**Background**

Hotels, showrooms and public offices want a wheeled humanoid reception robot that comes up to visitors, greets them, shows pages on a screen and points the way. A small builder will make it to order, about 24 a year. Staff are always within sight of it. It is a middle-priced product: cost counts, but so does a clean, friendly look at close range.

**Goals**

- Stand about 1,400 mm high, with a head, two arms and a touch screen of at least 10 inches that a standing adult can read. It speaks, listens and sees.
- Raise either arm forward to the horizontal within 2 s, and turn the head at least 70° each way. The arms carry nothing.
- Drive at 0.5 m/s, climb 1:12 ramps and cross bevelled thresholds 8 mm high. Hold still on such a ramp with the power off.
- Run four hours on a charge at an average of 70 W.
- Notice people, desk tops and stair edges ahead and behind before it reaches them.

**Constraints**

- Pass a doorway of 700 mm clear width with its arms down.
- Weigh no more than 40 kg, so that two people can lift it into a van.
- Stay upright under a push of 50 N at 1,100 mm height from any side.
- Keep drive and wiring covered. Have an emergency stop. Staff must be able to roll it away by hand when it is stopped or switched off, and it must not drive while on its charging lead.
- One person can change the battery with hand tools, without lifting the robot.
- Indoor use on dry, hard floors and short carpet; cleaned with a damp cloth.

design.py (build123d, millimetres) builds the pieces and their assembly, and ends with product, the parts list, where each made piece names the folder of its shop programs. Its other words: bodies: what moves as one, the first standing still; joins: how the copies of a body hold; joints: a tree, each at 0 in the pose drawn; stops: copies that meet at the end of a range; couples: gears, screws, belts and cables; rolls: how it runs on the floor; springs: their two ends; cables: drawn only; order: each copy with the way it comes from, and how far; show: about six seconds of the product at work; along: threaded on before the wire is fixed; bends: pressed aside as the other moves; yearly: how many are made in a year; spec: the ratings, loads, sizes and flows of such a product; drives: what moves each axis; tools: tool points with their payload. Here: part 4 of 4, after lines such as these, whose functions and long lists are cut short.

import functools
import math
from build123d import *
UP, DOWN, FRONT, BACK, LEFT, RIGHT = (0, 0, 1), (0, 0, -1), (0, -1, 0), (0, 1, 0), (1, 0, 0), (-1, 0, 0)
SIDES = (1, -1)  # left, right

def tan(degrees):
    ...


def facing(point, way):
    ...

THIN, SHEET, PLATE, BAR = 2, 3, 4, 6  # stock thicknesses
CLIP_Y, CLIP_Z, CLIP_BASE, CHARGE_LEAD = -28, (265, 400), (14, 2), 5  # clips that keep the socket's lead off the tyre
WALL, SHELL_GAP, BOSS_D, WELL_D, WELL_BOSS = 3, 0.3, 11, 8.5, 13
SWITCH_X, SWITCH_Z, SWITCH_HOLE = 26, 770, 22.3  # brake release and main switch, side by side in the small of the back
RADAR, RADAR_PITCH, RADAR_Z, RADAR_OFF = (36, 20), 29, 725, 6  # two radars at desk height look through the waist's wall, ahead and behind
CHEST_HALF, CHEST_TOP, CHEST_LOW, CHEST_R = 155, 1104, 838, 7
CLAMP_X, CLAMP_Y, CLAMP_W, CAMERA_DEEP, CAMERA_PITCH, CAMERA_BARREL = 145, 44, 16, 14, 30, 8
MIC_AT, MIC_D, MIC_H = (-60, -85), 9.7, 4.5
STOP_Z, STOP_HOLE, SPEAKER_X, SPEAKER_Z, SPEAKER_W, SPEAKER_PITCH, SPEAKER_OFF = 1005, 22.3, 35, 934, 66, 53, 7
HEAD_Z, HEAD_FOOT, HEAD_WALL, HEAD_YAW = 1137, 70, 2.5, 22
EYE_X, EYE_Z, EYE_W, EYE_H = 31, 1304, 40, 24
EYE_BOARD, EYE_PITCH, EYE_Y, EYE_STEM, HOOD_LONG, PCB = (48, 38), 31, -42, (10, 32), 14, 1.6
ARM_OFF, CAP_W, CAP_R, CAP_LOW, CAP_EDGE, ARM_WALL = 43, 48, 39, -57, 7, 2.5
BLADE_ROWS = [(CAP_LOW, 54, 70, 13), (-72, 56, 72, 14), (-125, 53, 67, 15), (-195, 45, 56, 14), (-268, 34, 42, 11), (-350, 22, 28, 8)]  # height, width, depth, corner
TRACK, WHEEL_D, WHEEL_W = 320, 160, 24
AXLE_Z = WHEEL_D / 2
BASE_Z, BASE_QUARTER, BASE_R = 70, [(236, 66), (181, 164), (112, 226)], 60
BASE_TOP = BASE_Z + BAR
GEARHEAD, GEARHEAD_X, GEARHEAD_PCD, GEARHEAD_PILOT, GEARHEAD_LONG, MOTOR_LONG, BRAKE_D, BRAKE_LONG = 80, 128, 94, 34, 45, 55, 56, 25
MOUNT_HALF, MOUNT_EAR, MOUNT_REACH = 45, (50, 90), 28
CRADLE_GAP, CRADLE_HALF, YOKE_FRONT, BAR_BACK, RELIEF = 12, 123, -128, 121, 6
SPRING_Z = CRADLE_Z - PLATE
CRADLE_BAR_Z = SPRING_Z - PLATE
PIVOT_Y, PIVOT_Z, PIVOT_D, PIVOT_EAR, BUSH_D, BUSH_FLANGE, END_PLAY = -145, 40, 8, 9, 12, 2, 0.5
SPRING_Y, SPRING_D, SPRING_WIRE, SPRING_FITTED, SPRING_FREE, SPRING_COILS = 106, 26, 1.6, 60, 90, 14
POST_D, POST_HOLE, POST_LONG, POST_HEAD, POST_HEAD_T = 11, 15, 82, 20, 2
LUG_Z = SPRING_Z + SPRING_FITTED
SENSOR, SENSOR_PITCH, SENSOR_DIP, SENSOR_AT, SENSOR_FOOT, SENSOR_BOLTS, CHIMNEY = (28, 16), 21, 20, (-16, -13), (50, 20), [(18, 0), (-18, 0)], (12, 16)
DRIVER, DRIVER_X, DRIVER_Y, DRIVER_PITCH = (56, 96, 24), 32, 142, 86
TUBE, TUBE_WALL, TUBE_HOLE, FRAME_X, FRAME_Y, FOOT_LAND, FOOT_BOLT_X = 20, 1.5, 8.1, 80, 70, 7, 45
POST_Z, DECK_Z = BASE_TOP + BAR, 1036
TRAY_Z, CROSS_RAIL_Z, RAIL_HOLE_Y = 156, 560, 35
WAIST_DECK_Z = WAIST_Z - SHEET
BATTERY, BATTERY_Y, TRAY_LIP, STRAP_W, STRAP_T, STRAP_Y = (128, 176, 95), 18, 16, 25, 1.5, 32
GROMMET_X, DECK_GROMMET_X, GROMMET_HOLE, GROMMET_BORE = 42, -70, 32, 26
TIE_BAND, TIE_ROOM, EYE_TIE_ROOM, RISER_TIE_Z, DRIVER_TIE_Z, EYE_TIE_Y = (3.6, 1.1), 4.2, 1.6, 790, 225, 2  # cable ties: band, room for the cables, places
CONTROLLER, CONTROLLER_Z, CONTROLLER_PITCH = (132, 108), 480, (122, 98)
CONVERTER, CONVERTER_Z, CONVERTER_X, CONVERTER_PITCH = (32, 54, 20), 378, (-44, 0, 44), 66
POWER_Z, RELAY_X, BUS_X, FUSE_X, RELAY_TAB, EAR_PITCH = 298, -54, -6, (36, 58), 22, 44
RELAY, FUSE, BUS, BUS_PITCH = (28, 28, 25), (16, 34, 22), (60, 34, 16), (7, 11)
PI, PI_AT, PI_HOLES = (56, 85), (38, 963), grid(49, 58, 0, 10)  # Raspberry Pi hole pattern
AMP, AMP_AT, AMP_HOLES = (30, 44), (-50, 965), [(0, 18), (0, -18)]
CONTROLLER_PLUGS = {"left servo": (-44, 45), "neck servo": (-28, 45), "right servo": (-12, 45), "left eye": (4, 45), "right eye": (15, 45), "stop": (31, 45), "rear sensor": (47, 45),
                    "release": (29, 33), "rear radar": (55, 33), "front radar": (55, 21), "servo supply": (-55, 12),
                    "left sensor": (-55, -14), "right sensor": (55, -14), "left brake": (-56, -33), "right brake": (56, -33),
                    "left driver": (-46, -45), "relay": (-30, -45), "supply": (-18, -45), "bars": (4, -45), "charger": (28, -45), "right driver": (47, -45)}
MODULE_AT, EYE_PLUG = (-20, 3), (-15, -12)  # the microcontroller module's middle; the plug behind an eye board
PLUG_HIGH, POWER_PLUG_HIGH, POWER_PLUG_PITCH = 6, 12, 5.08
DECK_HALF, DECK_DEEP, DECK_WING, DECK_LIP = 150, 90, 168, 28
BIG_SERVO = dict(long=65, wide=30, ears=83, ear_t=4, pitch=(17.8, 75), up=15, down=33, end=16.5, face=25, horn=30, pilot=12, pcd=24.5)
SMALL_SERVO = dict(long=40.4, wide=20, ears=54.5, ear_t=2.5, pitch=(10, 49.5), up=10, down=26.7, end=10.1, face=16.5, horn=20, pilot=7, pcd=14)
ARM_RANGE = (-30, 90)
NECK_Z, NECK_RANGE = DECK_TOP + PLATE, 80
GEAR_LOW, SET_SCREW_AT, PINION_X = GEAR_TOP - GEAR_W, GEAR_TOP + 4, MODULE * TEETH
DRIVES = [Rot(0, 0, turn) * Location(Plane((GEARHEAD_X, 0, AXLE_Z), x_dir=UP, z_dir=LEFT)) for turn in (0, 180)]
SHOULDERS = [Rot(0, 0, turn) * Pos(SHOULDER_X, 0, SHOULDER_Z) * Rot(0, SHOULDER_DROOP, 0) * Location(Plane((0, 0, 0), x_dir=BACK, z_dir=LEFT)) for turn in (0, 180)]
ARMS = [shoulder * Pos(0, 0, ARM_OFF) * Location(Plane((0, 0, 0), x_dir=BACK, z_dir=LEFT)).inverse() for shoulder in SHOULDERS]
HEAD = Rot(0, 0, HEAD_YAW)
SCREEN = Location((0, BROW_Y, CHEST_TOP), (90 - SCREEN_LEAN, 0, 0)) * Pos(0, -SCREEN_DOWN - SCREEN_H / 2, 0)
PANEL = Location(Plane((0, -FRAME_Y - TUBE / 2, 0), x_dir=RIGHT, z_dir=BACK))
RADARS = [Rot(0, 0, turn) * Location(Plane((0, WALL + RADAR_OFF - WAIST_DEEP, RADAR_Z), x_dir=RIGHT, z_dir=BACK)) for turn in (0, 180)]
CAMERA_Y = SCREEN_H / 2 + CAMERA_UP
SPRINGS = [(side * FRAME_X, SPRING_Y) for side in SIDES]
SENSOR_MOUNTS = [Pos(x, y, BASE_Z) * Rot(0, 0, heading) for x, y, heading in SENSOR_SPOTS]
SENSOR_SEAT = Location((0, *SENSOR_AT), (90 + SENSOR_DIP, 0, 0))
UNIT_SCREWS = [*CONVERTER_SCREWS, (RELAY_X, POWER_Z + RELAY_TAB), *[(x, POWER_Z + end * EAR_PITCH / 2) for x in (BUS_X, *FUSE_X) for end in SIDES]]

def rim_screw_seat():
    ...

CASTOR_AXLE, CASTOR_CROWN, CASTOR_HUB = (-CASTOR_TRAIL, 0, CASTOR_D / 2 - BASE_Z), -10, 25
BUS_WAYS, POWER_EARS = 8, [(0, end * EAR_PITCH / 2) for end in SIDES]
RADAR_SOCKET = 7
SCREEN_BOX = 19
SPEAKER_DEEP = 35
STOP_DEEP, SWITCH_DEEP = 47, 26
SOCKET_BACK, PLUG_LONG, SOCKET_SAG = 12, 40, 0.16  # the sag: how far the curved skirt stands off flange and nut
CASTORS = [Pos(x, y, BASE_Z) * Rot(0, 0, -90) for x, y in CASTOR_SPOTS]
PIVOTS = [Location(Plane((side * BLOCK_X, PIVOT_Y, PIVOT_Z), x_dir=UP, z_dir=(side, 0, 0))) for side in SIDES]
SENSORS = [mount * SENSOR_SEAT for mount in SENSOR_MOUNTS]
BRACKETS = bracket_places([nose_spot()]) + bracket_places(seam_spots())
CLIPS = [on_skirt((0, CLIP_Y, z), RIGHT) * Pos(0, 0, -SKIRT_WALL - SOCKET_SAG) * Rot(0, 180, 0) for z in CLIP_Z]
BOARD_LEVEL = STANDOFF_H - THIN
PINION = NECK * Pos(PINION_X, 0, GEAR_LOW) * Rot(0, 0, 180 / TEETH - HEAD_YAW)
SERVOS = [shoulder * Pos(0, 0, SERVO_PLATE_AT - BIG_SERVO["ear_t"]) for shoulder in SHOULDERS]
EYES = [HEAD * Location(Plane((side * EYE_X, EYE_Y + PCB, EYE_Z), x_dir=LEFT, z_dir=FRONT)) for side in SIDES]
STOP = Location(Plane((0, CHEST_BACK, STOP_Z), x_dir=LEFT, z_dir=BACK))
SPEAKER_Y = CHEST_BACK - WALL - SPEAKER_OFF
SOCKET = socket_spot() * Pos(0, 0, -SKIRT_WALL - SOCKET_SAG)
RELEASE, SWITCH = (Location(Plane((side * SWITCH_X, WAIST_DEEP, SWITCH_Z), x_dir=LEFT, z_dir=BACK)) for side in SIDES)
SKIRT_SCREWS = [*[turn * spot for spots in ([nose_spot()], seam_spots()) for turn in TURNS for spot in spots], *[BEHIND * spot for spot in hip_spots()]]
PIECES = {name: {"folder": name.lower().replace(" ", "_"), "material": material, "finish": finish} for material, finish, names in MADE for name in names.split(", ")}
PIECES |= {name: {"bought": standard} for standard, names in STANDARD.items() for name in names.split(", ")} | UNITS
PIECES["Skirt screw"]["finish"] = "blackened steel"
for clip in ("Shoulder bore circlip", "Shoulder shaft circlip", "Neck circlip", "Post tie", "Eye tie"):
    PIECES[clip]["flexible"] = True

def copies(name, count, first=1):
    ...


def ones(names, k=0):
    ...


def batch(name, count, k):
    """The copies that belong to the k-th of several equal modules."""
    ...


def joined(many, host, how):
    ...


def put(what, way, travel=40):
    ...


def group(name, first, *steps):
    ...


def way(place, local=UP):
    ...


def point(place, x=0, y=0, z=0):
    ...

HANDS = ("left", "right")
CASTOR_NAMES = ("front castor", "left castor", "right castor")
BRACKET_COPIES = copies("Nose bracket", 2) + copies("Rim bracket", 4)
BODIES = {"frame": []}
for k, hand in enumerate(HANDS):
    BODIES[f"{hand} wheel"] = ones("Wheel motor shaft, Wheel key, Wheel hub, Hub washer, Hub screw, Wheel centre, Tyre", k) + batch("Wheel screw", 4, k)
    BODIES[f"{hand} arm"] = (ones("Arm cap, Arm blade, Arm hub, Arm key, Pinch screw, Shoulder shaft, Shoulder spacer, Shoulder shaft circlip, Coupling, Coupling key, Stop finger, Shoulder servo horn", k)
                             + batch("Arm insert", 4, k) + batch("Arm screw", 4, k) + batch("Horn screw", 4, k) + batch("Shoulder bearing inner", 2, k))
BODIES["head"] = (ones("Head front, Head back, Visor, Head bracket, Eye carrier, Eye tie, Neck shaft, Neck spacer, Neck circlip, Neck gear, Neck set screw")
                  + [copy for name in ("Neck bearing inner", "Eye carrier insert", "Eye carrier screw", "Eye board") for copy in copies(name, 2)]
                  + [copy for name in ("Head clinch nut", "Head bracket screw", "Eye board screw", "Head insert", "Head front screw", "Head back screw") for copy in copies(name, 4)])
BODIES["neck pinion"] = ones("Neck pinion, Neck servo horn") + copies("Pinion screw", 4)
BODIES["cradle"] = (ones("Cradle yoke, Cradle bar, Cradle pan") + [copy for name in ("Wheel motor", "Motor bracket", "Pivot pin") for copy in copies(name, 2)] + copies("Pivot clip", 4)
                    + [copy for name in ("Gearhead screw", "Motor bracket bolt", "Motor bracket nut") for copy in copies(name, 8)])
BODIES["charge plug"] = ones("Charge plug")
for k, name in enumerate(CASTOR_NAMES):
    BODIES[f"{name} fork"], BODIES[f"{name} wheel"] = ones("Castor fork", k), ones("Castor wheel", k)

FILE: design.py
# The frame is MIG welded; shells are bonded with methacrylate.
# Every metric screw without a lock nut is set with threadlocker, which isn't listed as a join
JOINS = [
    *[[f"Post-{k + 1}", other, "weld"] for k in range(4) for other in (f"Frame foot-{k % 2 + 1}", f"Post cap-{k + 1}", f"Cross rail-{k % 2 + 1}", f"Side rail-{k // 2 + 1}", f"Side rail-{k // 2 + 3}")],
    *joined(copies("Side rail", 2), "Battery tray-1", "weld"), ["Spring lug-1", "Post-1", "weld"], ["Spring lug-2", "Post-3", "weld"],
    *[[f"Bolt sleeve-{k + 1}", host, "weld"] for k, host in enumerate(["Post-2", "Post-4"] * 4 + ["Side rail-3"] * 2 + ["Side rail-4"] * 2)],
    *joined(copies("Battery strap", 2), "Battery-1", "tie"),  # closed by hook and loop
    *[[f"Post tie-{k + 1}", f"Post-{post}", "tie"] for k, post in enumerate((2, 4, 1, 2, 3, 4))], ["Eye tie-1", "Eye carrier-1", "tie"],
    *[[f"Rim clinch nut-{k + 1}", bracket, "press"] for k, bracket in enumerate(BRACKET_COPIES)],
    *joined(copies("Controller standoff", 4) + copies("Unit clinch nut", len(UNIT_SCREWS)), "Control panel-1", "press"),
    *joined(copies("Computer standoff", 6), "Computer panel-1", "press"),
    *joined(copies("Waist clinch nut", 4) + copies("Hip clinch nut", 2) + copies("Grommet", 2), "Waist deck-1", "press"),
    *joined(copies("Neck clinch nut", 2) + copies("Cover clinch nut", 2) + ["Deck grommet-1"], "Shoulder deck-1", "press"),
    *joined(copies("Head clinch nut", 4), "Head bracket-1", "press"),
    *joined(copies("Waist insert", 2), "Waist-1", "press"),
    *joined(copies("Chest insert", 4) + copies("Screen insert", 4), "Chest-1", "press"),
    *[join for k in (0, 1) for join in joined(batch("Screen pad", 2, k), f"Screen clamp-{k + 1}", "glue")],
    *joined(copies("Eye carrier insert", 2), "Eye carrier-1", "press"),
    *joined(copies("Head insert", 4), "Head front-1", "press"),
    *joined(copies("Pad insert", 2), "Skirt pad-1", "press"),
    *joined(copies("Seam strip", 2) + copies("Lead clip", 2) + ["Skirt pad-1"], "Skirt front-1", "glue"),
    *[[f"Skirt cushion-{k + 1}", bracket, "glue"] for k, bracket in enumerate(BRACKET_COPIES)],
    *joined(copies("Skirt cushion", 2, 7), "Waist deck-1", "glue"),
    *[[f"Cradle buffer-{k + 1}", f"Spring lug-{k + 1}", "glue"] for k in range(len(SPRINGS))],  # bonded under the lugs, so that they stay up when the cradle drops
    *joined(copies("Neck bearing inner", 2), "Neck shaft-1", "press"),
    ["Neck stop pin-1", "Neck housing-1", "press"], ["Visor-1", "Head front-1", "glue"], ["Microphone-1", "Chest-1", "glue"], ["Neck felt-1", "Collar-1", "glue"],
]
for k, hand in enumerate(HANDS):
    JOINS += [*joined(batch("Arm insert", 4, k), f"Arm cap-{k + 1}", "press"), *joined(batch("Shoulder bearing inner", 2, k), f"Shoulder shaft-{k + 1}", "press"),
              [*ones("Arm blade, Arm cap", k), "glue"], [*ones("Arm hub, Shoulder shaft", k), "clamp"], *joined(batch("Pivot bush", 2, k), f"Pivot block-{k + 1}", "press"), [f"Shoulder felt-{k + 1}", f"{hand.capitalize()} shoulder shell-1", "glue"],
              *[[f"Stop sleeve-{2 * k + i}", f"Tie spacer-{4 * k + i}", "press"] for i in (1, 2)]]


def hinge(name, on, moves, at, axis, span=None):
    return {"name": name, "type": "hinge", "on": on, "moves": moves, "at": list(at), "axis": list(axis), **({"range": list(span)} if span else {})}


def cradle_angle(y, z, rise):
    """The turn about the pivot that lifts a point by rise."""
    y, z = y - PIVOT_Y, z - PIVOT_Z
    return math.degrees(math.asin((z + rise) / math.hypot(y, z)) - math.atan2(z, y))


CRADLE_UP = cradle_angle(BAR_BACK, SPRING_Z, BASE_Z - SPRING_Z)
CRADLE_DOWN = -cradle_angle(SPRING_Y + POST_HEAD / 2, LUG_Z - POST_LONG, CRADLE_BAR_Z - LUG_Z + POST_LONG)
JOINTS = [  # the ranges of shoulders and neck are the controller's; their hard stops lie about 5 degrees further on
    hinge("cradle", "frame", "cradle", (0, PIVOT_Y, PIVOT_Z), LEFT, (CRADLE_DOWN, CRADLE_UP)),
    *[hinge(f"{hand} wheel", "cradle", f"{hand} wheel", (side * TRACK / 2, 0, AXLE_Z), LEFT) for hand, side in zip(HANDS, SIDES)],
    *[hinge(f"{hand} shoulder", "frame", f"{hand} arm", point(at, z=ARM_OFF), way(at) * -side, ARM_RANGE) for hand, side, at in zip(HANDS, SIDES, SHOULDERS)],
    hinge("neck", "frame", "head", (0, 0, HEAD_Z), UP, (-NECK_RANGE - HEAD_YAW, NECK_RANGE - HEAD_YAW)),
    hinge("neck pinion", "frame", "neck pinion", PINION.position, UP),
    {"name": "charge plug", "type": "slide", "on": "frame", "moves": "charge plug", "at": list(SOCKET.position), "axis": list(way(SOCKET)), "range": [0, PLUG_LONG], "loose": True},
]
for name, at in zip(CASTOR_NAMES, CASTORS):
    JOINTS += [hinge(f"{name} swivel", "frame", f"{name} fork", at.position, UP), hinge(f"{name} wheel", f"{name} fork", f"{name} wheel", point(at, *CASTOR_AXLE), LEFT)]


def drive_steps(k):
    out = way(DRIVES[k])
    return group(f"{HANDS[k]} drive", ones("Wheel motor, Wheel motor shaft", k), put(ones("Motor bracket", k), out), put(batch("Gearhead screw", 4, k), out), put(ones("Wheel key", k), UP, 10), put(ones("Wheel hub", k), out),
                 put(ones("Hub washer", k), out), put(ones("Hub screw", k), out), put(ones("Wheel centre, Tyre", k), out), put(batch("Wheel screw", 4, k), out))


def pivot_steps(k):
    out = way(PIVOTS[k])
    return [group(f"{HANDS[k]} pivot", ones("Pivot block", k), put(f"Pivot bush-{2 * k + 1}", out), put(f"Pivot bush-{2 * k + 2}", -out)), put(f"@{HANDS[k]} pivot", DOWN), put(batch("Pivot block screw", 2, k), UP)]


def sensor_steps(k):
    out = way(SENSORS[k])
    return [group(f"sensor {k + 1}", ones("Sensor mount", k), put(ones("Floor sensor", k), out, 20), put(batch("Sensor screw", 2, k), out, 20)), put(f"@sensor {k + 1}", DOWN), put(batch("Sensor mount screw", 2, k), DOWN)]


def shoulder_steps(k):
    out, hand = way(SHOULDERS[k]), HANDS[k]
    near, far = (ones("Shoulder bearing inner, Shoulder bearing outer", 2 * k + i) for i in (0, 1))
    return [group(f"{hand} servo", ones("Servo plate", k), put(ones("Shoulder servo, Shoulder servo horn", k), -out), put(batch("Shoulder servo screw", 4, k), -out), put(ones("Coupling", k), out), put(ones("Stop finger", k), out), put(batch("Horn screw", 4, k), out)),
            *[group(f"{hand} stop {i}", f"Tie spacer-{4 * k + i}", put(f"Stop sleeve-{2 * k + i}", out)) for i in (1, 2)],
            group(f"{hand} spindle", ones("Shoulder shaft", k), put(near, -out, 70), put(ones("Shoulder spacer", k), -out, 60), put(far, -out), put(ones("Shoulder shaft circlip", k), -out, 30), put(ones("Coupling key", k), way(SHOULDERS[k], LEFT), 15)),
            group(f"{hand} shoulder", ones("Shoulder housing", k), put(f"@{hand} spindle", -out, 90), put(ones("Shoulder bore circlip", k), -out, 20),
                  put(ones("Shoulder bracket", k), -out), put(f"@{hand} stop 1", -out), put(f"@{hand} stop 2", -out), put(copies("Tie spacer", 2, 4 * k + 3), -out),
                  put(f"@{hand} servo", -out, 50), put(batch("Tie screw", 4, k), -out, 60))]


def arm_steps(k):
    out, hand = way(SHOULDERS[k]), HANDS[k]
    return [group(f"{hand} arm", ones("Arm cap", k), put(batch("Arm insert", 4, k), -out, 15), put(ones("Arm blade", k), way(ARMS[k], DOWN)), put(ones("Arm hub", k), -out), put(batch("Arm screw", 4, k), -out)),
            put(ones("Arm key", k), way(SHOULDERS[k], LEFT), 15), put(f"@{hand} arm", out), put(ones("Pinch screw", k), way(SHOULDERS[k], BACK))]


def castor(k):
    return ones("Castor plate, Castor fork, Castor wheel", k)


INWARD, NAPE = way(SCREEN, DOWN), way(HEAD, BACK)
ORDER = [
    {"put": ["Base plate-1"]},
    *[step for k, at in enumerate(BRACKETS) for step in (group(f"rim {k + 1}", BRACKET_COPIES[k], put(f"Rim clinch nut-{k + 1}", way(at * Location(rim_screw_seat()), DOWN), 15)), put(f"@rim {k + 1}", DOWN))],
    put(copies("Rim bracket screw", 12), DOWN),
    put(castor(1), DOWN), put(castor(2), DOWN), put(copies("Rear castor bolt", 8), DOWN), put(copies("Rear castor nut", 8), UP),
    put(castor(0), DOWN), put(copies("Front castor bolt", 4), DOWN), put(copies("Front castor nut", 4), UP),
    *pivot_steps(0), *pivot_steps(1), *sensor_steps(0), *sensor_steps(1), *sensor_steps(2),
    put(copies("Motor driver", 2), UP), put(copies("Driver screw", 4), UP),
    group("frame", copies("Frame foot", 2), put(copies("Post", 4), UP), put(copies("Spring lug", 2), BACK), put("Side rail-1", LEFT), put("Side rail-2", RIGHT), put("Battery tray-1", UP, 900), put("Side rail-3", LEFT), put("Side rail-4", RIGHT),
          put("Cross rail-1", BACK), put("Cross rail-2", FRONT), put(copies("Post cap", 4), UP), put(copies("Bolt sleeve", 8), FRONT), put(copies("Bolt sleeve", 4, 9), UP)),
    put("@frame", UP, 100), put(copies("Frame bolt", 4), DOWN),
    drive_steps(0), drive_steps(1),
    group("cradle", "Cradle yoke-1", put("@left drive", LEFT, 140), put("@right drive", RIGHT, 140), put("Cradle bar-1", DOWN), put("Cradle pan-1", DOWN), put(copies("Motor bracket bolt", 8), DOWN), put(copies("Motor bracket nut", 8), UP)),
    put(copies("Cradle buffer", 2), DOWN, 80), put(copies("Cradle spring", 2), DOWN, 80), put("@cradle", DOWN, 130), put("Pivot pin-1", LEFT, 60), put("Pivot pin-2", RIGHT, 60), put(copies("Pivot clip", 4), DOWN, 20),
    put(copies("Spring post", 2), DOWN, 95), put(copies("Spring bolt", 2), DOWN, 100),
    group("controls", "Control panel-1", put(copies("Controller standoff", 4) + copies("Unit clinch nut", len(UNIT_SCREWS)), FRONT),
          put(ones("Controller, Servo converter, Screen converter, Computer converter, Drive relay, Main fuse, Charge fuse, Distribution block"), BACK), put(copies("Controller screw", 4) + copies("Unit screw", len(UNIT_SCREWS)), BACK)),
    put("@controls", FRONT), put(copies("Panel bolt", 4), FRONT), put(copies("Panel nut", 4), BACK, 20),
    group("waist deck", "Waist deck-1", put(copies("Waist clinch nut", 4), DOWN), put(copies("Hip clinch nut", 2), FRONT), put(copies("Grommet", 2), UP)),
    put("@waist deck", UP, 420), put(copies("Waist deck bolt", 4), UP), put(copies("Waist deck nut", 4), DOWN),
    {"put": copies("Post tie", 6), "in_place": "tied"},
    group("waist", "Waist-1", put(copies("Waist insert", 2), BACK), put("Radar-1", BACK, 20), put(copies("Radar screw", 2), BACK, 20), put("Radar-2", FRONT, 20), put(copies("Radar screw", 2, 3), FRONT, 20),
          put(ones("Main switch, Brake release"), BACK), put(ones("Main switch nut, Brake release nut"), FRONT)),
    put("@waist", UP, 400), put(copies("Waist screw", 4), UP),
    group("computer", "Computer panel-1", put(copies("Computer standoff", 6), FRONT), put(ones("Computer, Amplifier"), BACK), put(copies("Computer screw", 6), BACK)),
    put("@computer", FRONT), put(copies("Panel bolt", 4, 5), FRONT), put(copies("Panel nut", 4, 5), BACK, 20),
    *shoulder_steps(0), *shoulder_steps(1),
    group("shoulders", "Shoulder deck-1", put(copies("Neck clinch nut", 2), DOWN), put(copies("Cover clinch nut", 2), FRONT), put("Deck grommet-1", UP), put("@left shoulder", DOWN), put("@right shoulder", DOWN), put(copies("Shoulder bolt", 8), UP)),
    put("@shoulders", UP, 120), put(copies("Deck screw", 4), UP),
    group("neck", "Neck housing-1", put("Neck stop pin-1", DOWN), put(ones("Neck bearing inner, Neck bearing outer", 1), DOWN, 60), put("Neck spacer-1", DOWN, 70), put(ones("Neck bearing inner, Neck bearing outer"), DOWN),
          put("Neck plate-1", DOWN), put(copies("Neck housing screw", 4), DOWN), put("Neck shaft-1", UP, 90),  # pressed against a sleeve under the lower inner ring
          put("Neck circlip-1", DOWN), put("Neck gear-1", DOWN), put("Neck set screw-1", way(HEAD, LEFT), 15),
          put(ones("Neck servo, Neck servo horn"), UP), put(copies("Neck servo screw", 4), UP), put("Neck pinion-1", DOWN), put(copies("Pinion screw", 4), DOWN)),
    put("@neck", UP), put(copies("Neck plate screw", 2), UP),
    *[step for k, hand in enumerate(HANDS) for step in (put(f"{hand.capitalize()} shoulder shell-1", (SIDES[k], 0, 0), 90), put(batch("Shoulder shell screw", 3, k), way(SHOULDERS[k])), put(ones("Shoulder felt", k), way(SHOULDERS[k])))],
    put("Collar-1", UP, 110), put(copies("Collar screw", 4), UP, 110), put("Neck felt-1", UP),
    group("head bracket", "Head bracket-1", put(copies("Head clinch nut", 4), -NAPE)), put("@head bracket", UP), put(copies("Head bracket screw", 4), UP),
    group("eyes", "Eye carrier-1", put(copies("Eye carrier insert", 2), NAPE), put(copies("Eye board", 2), NAPE, 80), put(copies("Eye board screw", 4), NAPE)), put("@eyes", -NAPE), put(copies("Eye carrier screw", 2), NAPE),
    {"put": ["Eye tie-1"], "in_place": "tied"},
    group("face", "Head front-1", put(copies("Head insert", 4), NAPE), put("Visor-1", -NAPE, 90)), put("@face", -NAPE, 120), put(copies("Head front screw", 4), NAPE), put("Head back-1", NAPE), put(copies("Head back screw", 4), NAPE, 80),
    *arm_steps(0), *arm_steps(1),
    *[group(f"clamp {k + 1}", ones("Screen clamp", k), put(batch("Screen pad", 2, k), -INWARD, 15)) for k in (0, 1)],
    group("chest", "Chest-1", put(copies("Chest insert", 4), BACK, 15), put(copies("Screen insert", 4), INWARD, 15), put("Microphone-1", DOWN, 15), put("Camera-1", INWARD, 30), put(copies("Camera screw", 2), INWARD, 15),
          {"put": ["Touch screen-1"], "path": [list(INWARD * 20), [0, 220, 0]]}, put("@clamp 1", INWARD, 15), put("@clamp 2", INWARD, 15), put(copies("Screen screw", 4), INWARD, 15)),
    put("@chest", FRONT, 170), put(copies("Chest screw", 4), BACK, 20),
    group("back", "Back cover-1", put(copies("Speaker", 2), FRONT, 70), put(copies("Speaker screw", 8), FRONT), put(ones("Emergency stop body, Emergency stop head"), BACK), put("Emergency stop nut-1", FRONT), put("Emergency stop contacts-1", FRONT)),
    put("@back", BACK, 80), put(copies("Upper cover screw", 2) + copies("Lower cover screw", 2), BACK),
    *[put(f"Skirt cushion-{k + 1}", way(at), 20) for k, at in enumerate(SKIRT_SCREWS)],
    group("pad", "Skirt pad-1", put(copies("Pad insert", 2), BACK)),
    group("skirt front", "Skirt front-1", put("Seam strip-1", RIGHT), put("Seam strip-2", LEFT), put("@pad", BACK, 120), put("Charge socket-1", -way(SOCKET)), put("Charge socket nut-1", way(SOCKET)), put(copies("Lead clip", 2), LEFT)),
    put("@skirt front", FRONT, 260), put(copies("Pad screw", 2), BACK, 20),
    {"put": ["Battery-1"], "path": [[0, 0, TRAY_LIP], [0, 260, 0]]}, {"put": copies("Battery strap", 2), "in_place": "tied"},
    put("Skirt back-1", BACK, 260),
    *[put(screw, way(at), 20) for screw, at in zip(copies("Skirt screw", 2) + copies("Skirt washer screw", 6), SKIRT_SCREWS)], put("Charge plug-1", way(SOCKET)),
]

def cable(d, colour, *corners, body=lambda p: "frame"):
    """Straight runs between the corners, each corner eased to a radius of four diameters."""
    corners = [Vector(p) for p in corners]
    ways = [(q - p).normalized() for p, q in zip(corners, corners[1:])]
    stations = [(corners[0], ways[0])]
    for p, a, b in zip(corners[1:], ways, ways[1:]):
        setback = 4 * d * tan(a.get_angle(b) / 2)
        stations += [(p - a * setback, a), (p + b * setback, b)]
    stations.append((corners[-1], ways[-1]))
    return {"d": d, "finish": f"{colour} rubber", "through": [[body(p), list(p), list(a)] for p, a in stations]}


def twin(d, colours, *corners, **riding):
    """Two cores side by side."""
    return [cable(d, colour, *[Vector(p) + Vector(side * 0.55 * d, 0, 0) for p in corners], **riding) for side, colour in zip(SIDES, colours)]


def into_head(p):
    return "head" if p.Z > NECK_Z else "frame"


def onto_cradle(p):
    return "cradle" if abs(p.Y) < MOUNT_HALF and p.Z < TRAY_Z else "frame"


def lead(place, x, y, z, long, local=UP):
    """A cable's end on a unit, and its first corner."""
    return [point(place, x, y, z), point(place, x, y, z) + way(place, local) * long]


def plug(name, long, pin=0, high=PLUG_HIGH):
    x, y = CONTROLLER_PLUGS[name]
    return lead(PANEL, x + pin, CONTROLLER_Z + y, BOARD_LEVEL + PCB + high, long)


def converter_lead(k, x, end, long):
    return lead(PANEL, CONVERTER_X[k] + x, CONVERTER_Z + end * (CONVERTER[1] / 2 - 5), CONVERTER[2], long)


def bus(bar, clamp, long):
    return lead(PANEL, BUS_X + (clamp - (BUS_WAYS - 1) / 2) * BUS_PITCH[0], POWER_Z + BARS[bar] * BUS_PITCH[1], BUS[2] + 1.5, long)


def relay(x, y, long):
    return lead(PANEL, RELAY_X + x, POWER_Z + y, RELAY[2], long)


def fuse(k, end, long, x=0):
    return lead(PANEL, FUSE_X[k] + x, POWER_Z + end * 10, FUSE[2], long)


def bars_plug(pin, long):
    return plug("bars", long, (pin - 2.5) * POWER_PLUG_PITCH, POWER_PLUG_HIGH)


def through_clip(k):
    return [point(CLIPS[k], 0, y, CLIP_BASE[1] + CHARGE_LEAD / 2) for y in (-16, 16)]


def sensor_lead(k):
    """From a floor sensor's socket up through its chimney."""
    seat = Plane(SENSOR_SEAT)
    under = SENSOR_AT[1] - SENSOR_AT[0] * tan(SENSOR_DIP)
    return [point(SENSOR_MOUNTS[k], *seat.origin - seat.z_dir * 5), point(SENSOR_MOUNTS[k], z=under), point(SENSOR_MOUNTS[k], z=45)]


def computer_lead(x, y, z, long, local):
    return lead(PANEL, PI_AT[0] + x, PI_AT[1] + y, BOARD_LEVEL + z, long, local)


def usb(x, z, long):
    return computer_lead(x, -PI[1] / 2 - 2, z, long, FRONT)


def amplifier_lead(x, y, long):
    return lead(PANEL, AMP_AT[0] + x, AMP_AT[1] + y, BOARD_LEVEL + 10, long)


def through_deck(side, lane, y=0):
    return [(side * GROMMET_X + lane, y, WAIST_DECK_Z + z) for z in (-50, 35)]

def riser(side, lane):
    """Up through a grommet of the waist deck, and on under the tie of a front post."""
    post = -FRAME_Y + (TUBE + TIE_ROOM) / 2
    return [*through_deck(side, lane), *[(side * FRAME_X + lane, post, RISER_TIE_Z + z) for z in (-25, 25)]]


def to_driver(side, lane):
    """Down under the tie of a rear post, and on to the side of a motor driver."""
    post, outside, y = side * (FRAME_X + (TUBE + TIE_ROOM) / 2), side * (FRAME_X + 24), DRIVER_Y + 2 * lane
    return [(side * (FRAME_X + 18), 35, POWER_Z + 2 * lane), *[(post, FRAME_Y + lane, DRIVER_TIE_Z + z) for z in (25, -25)], (outside, y, 150), (outside, y, DRIVER_LEAD_Z), (side * (DRIVER_X + DRIVER[0] / 2), y, DRIVER_LEAD_Z)]


def on_motor(x, d, way):
    """Where a lead leaves a round part of a drive, at its back or its front."""
    return x, way[1] * math.sqrt(d**2 / 4 - (DRIVER_LEAD_Z - AXLE_Z) ** 2), DRIVER_LEAD_Z


def chest_slot(x):
    """Out between computer panel and shoulder deck, and down in front of the panel."""
    return [(x, -FRAME_Y + 28, DECK_Z - 12), (x, -DECK_DEEP, DECK_Z - 12)]


def screen_lead(x, socket, low):
    """Through the slot, and in a service loop that hangs in the wedge, to the screen's driver."""
    end, turn = lead(SCREEN, socket, -15, -SCREEN_BOX, 22, DOWN)
    return [*chest_slot(x), (x, -DECK_DEEP, low), (socket, turn.Y, low), turn, end]


BATTERY_TOP, DRIVER_LEAD_Z, RED_BLACK = TRAY_Z + THIN + BATTERY[2] + 4, BASE_TOP + 18, ("red", "black")
MOTOR_LEAD_X, BRAKE_LEAD_X = 52, 14
MOTOR_PLUG_Y, MOTOR_LOOP_Y, MOTOR_LOOP_Z = DRIVER_Y + 28, 90, 130  # a motor's lead arches from the far end of its driver, under the battery tray
CORE, BARS = 3, {"plus": 1, "drive": 0, "minus": -1}  # a core of 2.5 mm2, which the 20 A fuse protects; the rows of the distribution block
# Rails: battery 25.6 V 12 Ah, through the 20 A fuse and the main switch to the plus bar, which feeds
#   the screen converter (12 V 5 A on cores of 0.75 mm2: touch screen, amplifier, and the controller, where resettable fuses of 1.1 A and 0.2 A guard coils, sensors and eyes),
#   the computer converter (5 V 5 A: computer, and by USB camera, touch panel and audio)
#   and the drive relay (40 A). The relay feeds the drive bar, on which lie both motor drivers (8 A each; the motors take 6 A at peak)
#   and the servo converter (6.8 V 15 A: two shoulder servos of 4 A and the neck servo of 2.5 A at stall, each behind a resettable fuse of 2 A or 1.1 A on the controller).
#   Every return goes to the minus bar, and so does the frame. The controller measures the plus bar, to show the charge and shut down in time,
#   and the drive bar: it charges that through 47 ohm before the relay closes, and finds a welded contact.
# The charger (29.2 V 4 A) reaches the battery through blocking diodes on the controller and the 5 A fuse, with the switch off too, so that the open socket is dead.
#   A bridge in its plug holds the drivers' enable line down, and the controller reads it: the robot talks and gestures on its lead, but doesn't drive.
# Each wheel motor's phases and Hall encoder run in one cable to its driver. The drivers take speed and direction from the controller, and return a pulse count
#   and an overload signal, set to 60 N at the tyres; after 0.1 s of it the controller stops, so the robot doesn't push on against what it has touched.
#   Only while a wheel crosses a bevelled threshold that the floor sensors have seen does it wait 0.3 s.
#   It lets the robot turn only with both arms down.
# Each brake (24 V 3 W) has a lead to the controller, whose changeover relay feeds both from the drive bar while the drivers are enabled, and otherwise from the release button.
#   That button takes the battery's side of the main switch, through a resettable fuse of 0.5 A: while it is held the robot rolls, switched off, stopped or on its charger.
#   The brakes give 2.5 N m a wheel, 62 N in all: twice what a 1:12 ramp asks, and too little to lift a castor in a stop from full speed.
# Each servo has a three-core lead to the controller. A pull on an arm turns its servo back or slips that servo's clutch; the sensor stays with the arm.
# Three floor sensors look out under the rim for feet and stair edges, two ahead and one behind, and two radars in the waist for desk tops, counters and people.
#   Each of the five (5 V, I2C) has its own lead, and its own channel of the controller's bus switch.
# The stop button has two contacts: one cuts the relay's coil, and so wheels and servos, the other the drivers' enable line. Either drops the brakes.
# The leads to chest and back cover hang in service loops, long enough to hold the cover 200 off and unplug it; the front skirt's lead unplugs from the controller.
# On the controller only plugs of the same pin-out are alike, so no lead fits a socket where it would do harm.
CABLES = [
    cable(CORE, "red", (-40, 0, BATTERY_TOP), (-40, 0, POWER_Z - 10), *fuse(0, -1, 25, -3)[::-1]),
    *[cable(CORE, "red", *start, (-GROMMET_X + 2 * side, 20, 420), *[(-GROMMET_X + 2 * side, 7, z) for z in (WAIST_DECK_Z - 50, SWITCH_Z - 40)], *lead(SWITCH, 6 * side, 0, -SWITCH_DEEP, 30 - 6 * side, DOWN)[::-1])
      for side, start in zip(SIDES, (bus("plus", 5, 85), fuse(0, 1, 70)))],
    cable(CORE, "black", (10, 0, BATTERY_TOP), *bus("minus", 3, 62)[::-1]),
    cable(CHARGE_LEAD, "grey", *lead(SOCKET, 0, 0, -SOCKET_BACK, 32, DOWN), *through_clip(0), *through_clip(1), (-120, -10, 470), *plug("charger", 42)[::-1]),
    cable(CORE, "orange", *bars_plug(1, 30), *bus("drive", 4, 38)[::-1]),
    cable(CORE, "red", *bars_plug(2, 36), *bus("plus", 4, 28)[::-1]),
    cable(CORE, "red", *bars_plug(3, 30), *fuse(1, 1, 33)[::-1]),
    cable(CORE, "black", *bars_plug(4, 42), *bus("minus", 7, 46)[::-1]),
    cable(CORE, "red", *fuse(1, -1, 16, 6), *fuse(0, -1, 16, 3)[::-1]),
    cable(CORE, "red", *bus("plus", 0, 22), *relay(-8, 8, 15)[::-1]),
    cable(CORE, "orange", *relay(-8, -8, 15), *bus("drive", 0, 22)[::-1]),
    *[core for k, (bar, colour, plus, minus) in enumerate((("drive", "orange", 2, 1), ("plus", "red", 3, 4), ("plus", "red", 7, 5)))
      for core in (cable(CORE, colour, *bus(bar, plus, 20), *converter_lead(k, -6, -1, 18)[::-1]), cable(CORE, "black", *bus("minus", minus, 32), *converter_lead(k, 6, -1, 26)[::-1]))],
    *[cable(CORE, colour, *converter_lead(0, -side * 4, 1, 22), *plug("servo supply", 24, -side * POWER_PLUG_PITCH / 2, POWER_PLUG_HIGH)[::-1]) for side, colour in zip(SIDES, RED_BLACK)],
    *twin(1.8, RED_BLACK, *converter_lead(1, -4, 1, 16), *plug("supply", 22)[::-1]),
    *twin(1.6, RED_BLACK, *plug("relay", 45, -1.25), *relay(8, 9, 35)[::-1]),
    cable(4, "black", *converter_lead(2, 0, 1, 60), *riser(-1, 7.5), (30, -25, 860), (30, -25, PI_AT[1] + 31), *computer_lead(-29, 31, 3.3, 39, RIGHT)[::-1]),
    cable(4, "black", *converter_lead(1, 10, 1, 55), *riser(-1, 3.5), (10, -20, 880), (20, -10, DECK_Z - 50), *screen_lead(20, -50, 905)),
    *twin(1.8, RED_BLACK, *converter_lead(1, -12, 1, 45), *riser(-1, 0), (44, -30, 870), *amplifier_lead(10, -10, 25)[::-1]),
    cable(4, "blue", *lead(PANEL, MODULE_AT[0] + 24, CONTROLLER_Z + MODULE_AT[1], BOARD_LEVEL + 7.5, 35, LEFT), (-39, -30, 500), *riser(1, -6), (10, -54, 850), *usb(-18, 5, 42)[::-1]),
    cable(4, "black", *computer_lead(-29, 17, 3.3, 35, RIGHT), (26, -25, PI_AT[1] + 17), (32, -36, DECK_Z - 12), *screen_lead(32, -38, 910)[1:]),
    cable(3, "black", *usb(0, 12, 38), (-10, -30, 880), (44, -28, 990), *screen_lead(44, -26, 915)),
    cable(3, "black", *usb(0, 5, 48), (42, -66, 870), lead(PANEL, AMP_AT[0] + 8, AMP_AT[1] - 13, BOARD_LEVEL + 6, 0)[0]),
    cable(3, "black", *lead(SCREEN, 0, CAMERA_Y, -CAMERA_DEEP - PCB, 9, DOWN), (0, -100, 930), (-30, -DECK_DEEP, 930), *chest_slot(-30)[::-1], (-20, -35, 884), *usb(-18, 12, 34)[::-1]),
    cable(2, "grey", (*MIC_AT, CHEST_TOP - WALL - MIC_H), (*MIC_AT, 1084), (MIC_AT[0], -100, 1072), (MIC_AT[0], -100, 930), (-42, -DECK_DEEP, 930), *chest_slot(-42)[::-1], (-42, -42, 1004), *amplifier_lead(10, 8, 20)[::-1]),
    cable(4, "yellow", *plug("stop", 70), *riser(1, 1.5), (45, -10, 850), (45, 15, 720), (0, 30, 720), (16, 30, 860), *lead(STOP, 0, 0, -STOP_DEEP, 22, DOWN)[::-1]),
    cable(CORE, "green", *bus("minus", 2, 20), *lead(PANEL, FUSE_X[0], POWER_Z - EAR_PITCH / 2 - 4, THIN + 2, 34)[::-1]),  # bonds the frame to minus
    cable(3, "brown", *plug("neck servo", 70), *riser(-1, -5), (-68, 7, 900), *[(x, y, NECK_Z + 22) for x, y in ((-68, 7), (-30, 7), (-12, 26), (13, 26), (32, 0), (PINION_X - SMALL_SERVO["end"], 0))]),
    cable(3, "grey", *sensor_lead(2), (-FRAME_X - 26, 170, BASE_Z + 45), *to_driver(-1, 7.5)[2::-1], *plug("rear sensor", 58)[::-1]),
    cable(3, "grey", *plug("front radar", 44), *through_deck(-1, 2, -7), *lead(RADARS[0], 0, 0, RADAR_SOCKET, 30)[::-1]),
    cable(3, "grey", *plug("rear radar", 36), *through_deck(-1, -2, -7), (-GROMMET_X - 2, -7, RADAR_Z), *lead(RADARS[1], 0, 0, RADAR_SOCKET, 30)[::-1]),
    *[cable(1.4, "blue", *plug("release", 80, -1 - side), *through_deck(1, 1.25 * side, 7), *lead(RELEASE, 6 * side, 0, -SWITCH_DEEP, 20, DOWN)[::-1]) for side in SIDES],
    cable(5, "#8fa3b5", *lead(SOCKET, 0, 0, PLUG_LONG, 14), (-320, -65, 95), (-380, -95, 25), (-435, -160, 3), (-510, -290, 3), body=lambda p: "charge plug"),
]
for k, (hand, side) in enumerate(zip(HANDS, SIDES)):
    under_stem, post = EYE_Z - (EYE_STEM[1] + EYE_TIE_ROOM) / 2, side * (FRAME_X + (TUBE + TIE_ROOM) / 2)
    CABLES += [
        cable(CORE, "orange", *bus("drive", 1 + 5 * k, 54), *to_driver(side, 0)),
        cable(CORE, "black", *bus("minus", 6 * k, 54), *to_driver(side, -3.5)),
        cable(4, "grey", *plug(f"{hand} driver", 50), (side * (FRAME_X + 10), 10, 370), *to_driver(side, 4)),
        cable(5, "black", *[(side * MOTOR_LEAD_X, y, z) for y, z in ((MOTOR_PLUG_Y, BASE_TOP + DRIVER[2]), (MOTOR_PLUG_Y, MOTOR_LOOP_Z), (MOTOR_LOOP_Y, MOTOR_LOOP_Z))],
              on_motor(side * MOTOR_LEAD_X, GEARHEAD - 2, BACK), body=onto_cradle),  # looped for the cradle's travel, as is the brake's lead
        cable(3, "black", *plug(f"{hand} brake", 30), (side * (FRAME_X + 17), -36, 400), *[(post, 4 - FRAME_Y, DRIVER_TIE_Z + z) for z in (25, -25)], (side * (FRAME_X + 18), -54, 120), (side * MOTOR_LEAD_X, -54, 120),
              (side * BRAKE_LEAD_X, -62, DRIVER_LEAD_Z), on_motor(side * BRAKE_LEAD_X, BRAKE_D, FRONT), body=onto_cradle),
        cable(3, "grey", *sensor_lead(k), *[(post, -FRAME_Y, DRIVER_TIE_Z + z) for z in (-25, 25)], (side * (FRAME_X + 15), -30, 420), *plug(f"{hand} sensor", 36)[::-1]),
        cable(3, "brown", *plug(f"{hand} servo", 62), *riser(side, (5, -8)[k]), *lead(SERVOS[k], 0, BIG_SERVO["end"] - BIG_SERVO["long"], 6 - BIG_SERVO["down"], 40, FRONT)[::-1]),
        *twin(1.6, RED_BLACK, *lead(facing((side * SPEAKER_X, SPEAKER_Y, SPEAKER_Z), BACK), 0, 0, -SPEAKER_DEEP, 14, DOWN), (side * SPEAKER_X, 46, 810), (26 + 6 * side, 0, 810), (40 + 6 * side, -12, 930),
              *amplifier_lead(-side * 10, 0, 36)[::-1]),
        *twin(1.4, RED_BLACK, *plug(f"{hand} eye", 66), *riser(side, (-2, -2.5)[k]),  # they twist over the length of the neck shaft
              *[point(HEAD, side * 1.6, y, z) for y, z in ((0, DECK_Z - 70), (0, HEAD_Z + 45), (EYE_TIE_Y + 12, HEAD_Z + 95), (EYE_TIE_Y + 12, under_stem), (EYE_TIE_Y - 8, under_stem))],
              point(HEAD, side * 12, EYE_TIE_Y - 15, under_stem), *lead(EYES[k], *EYE_PLUG, -PLUG_HIGH, 12, DOWN)[::-1], body=into_head),
    ]
product = {
    "name": "Wheeled humanoid reception robot",
    "yearly": 24,
    "pieces": PIECES,
    "bodies": BODIES,
    "joins": JOINS,
    "joints": JOINTS,
    "stops": [{"joint": "cradle", "at": CRADLE_UP, "between": ["Cradle bar-1", "Base plate-1"]}, {"joint": "cradle", "at": CRADLE_DOWN, "between": ["Cradle bar-1", "Spring post-1"]}],
    "couples": [{"follows": "neck pinion", "drive": "neck", "ratio": -1, "between": ["Neck pinion-1", "Neck gear-1"]}],
    "springs": [{"copy": f"Cradle spring-{k + 1}", "from": ["frame", [x, y, LUG_Z]], "to": ["cradle", [x, y, SPRING_Z]]} for k, (x, y) in enumerate(SPRINGS)],
    "bends": [[buffer, "Cradle bar-1"] for buffer in copies("Cradle buffer", 2)],
    "drives": [
        *[{"joint": f"{hand} wheel", "by": ones("Wheel motor, Wheel motor shaft", k), "rated": 8, "peak": 12, "speed": 360, "brake": True} for k, hand in enumerate(HANDS)],
        *[{"joint": f"{hand} shoulder", "by": ones("Shoulder servo, Shoulder servo horn", k), "rated": 1.8, "peak": 5.5, "speed": 60} for k, hand in enumerate(HANDS)],
        {"joint": "neck", "by": ones("Neck servo, Neck servo horn"), "rated": 0.6, "peak": 1.9, "speed": 60},
    ],
    "tools": [{"on": f"Arm blade-{k + 1}", "at": list(point(at, z=BLADE_ROWS[-1][0])), "payload_kg": 0} for k, at in enumerate(ARMS)],  # the arms only gesture
    "rolls": {"along": list(FRONT), "wheels": [*[[f"{hand} wheel", f"Tyre-{k + 1}"] for k, hand in enumerate(HANDS)], *[[f"{name} wheel", f"Castor wheel-{k + 1}"] for k, name in enumerate(CASTOR_NAMES)]]},
    "cables": CABLES,
    "order": ORDER,
    "show": [
        {"light": True, "move": {"charge plug": PLUG_LONG}, "seconds": 0.5},
        {"move": {"roll": 300, "neck": -HEAD_YAW}, "seconds": 1.4},
        {"move": {"left shoulder": 80, "right shoulder": 80}, "seconds": 1.4},
        {"move": {"neck": -70, "left shoulder": 10, "right shoulder": 90}, "seconds": 1.2},
        {"move": {"neck": 20, "left shoulder": 85, "right shoulder": 0}, "seconds": 1.5},
        {"move": {"roll": 0, "neck": 0, "left shoulder": 0}, "seconds": 1.5},
    ],
    "spec": {"size": [None, None, 1400], "grams": 33000, "volts": 25.6, "watts": 70, "run_hours": 4},
}
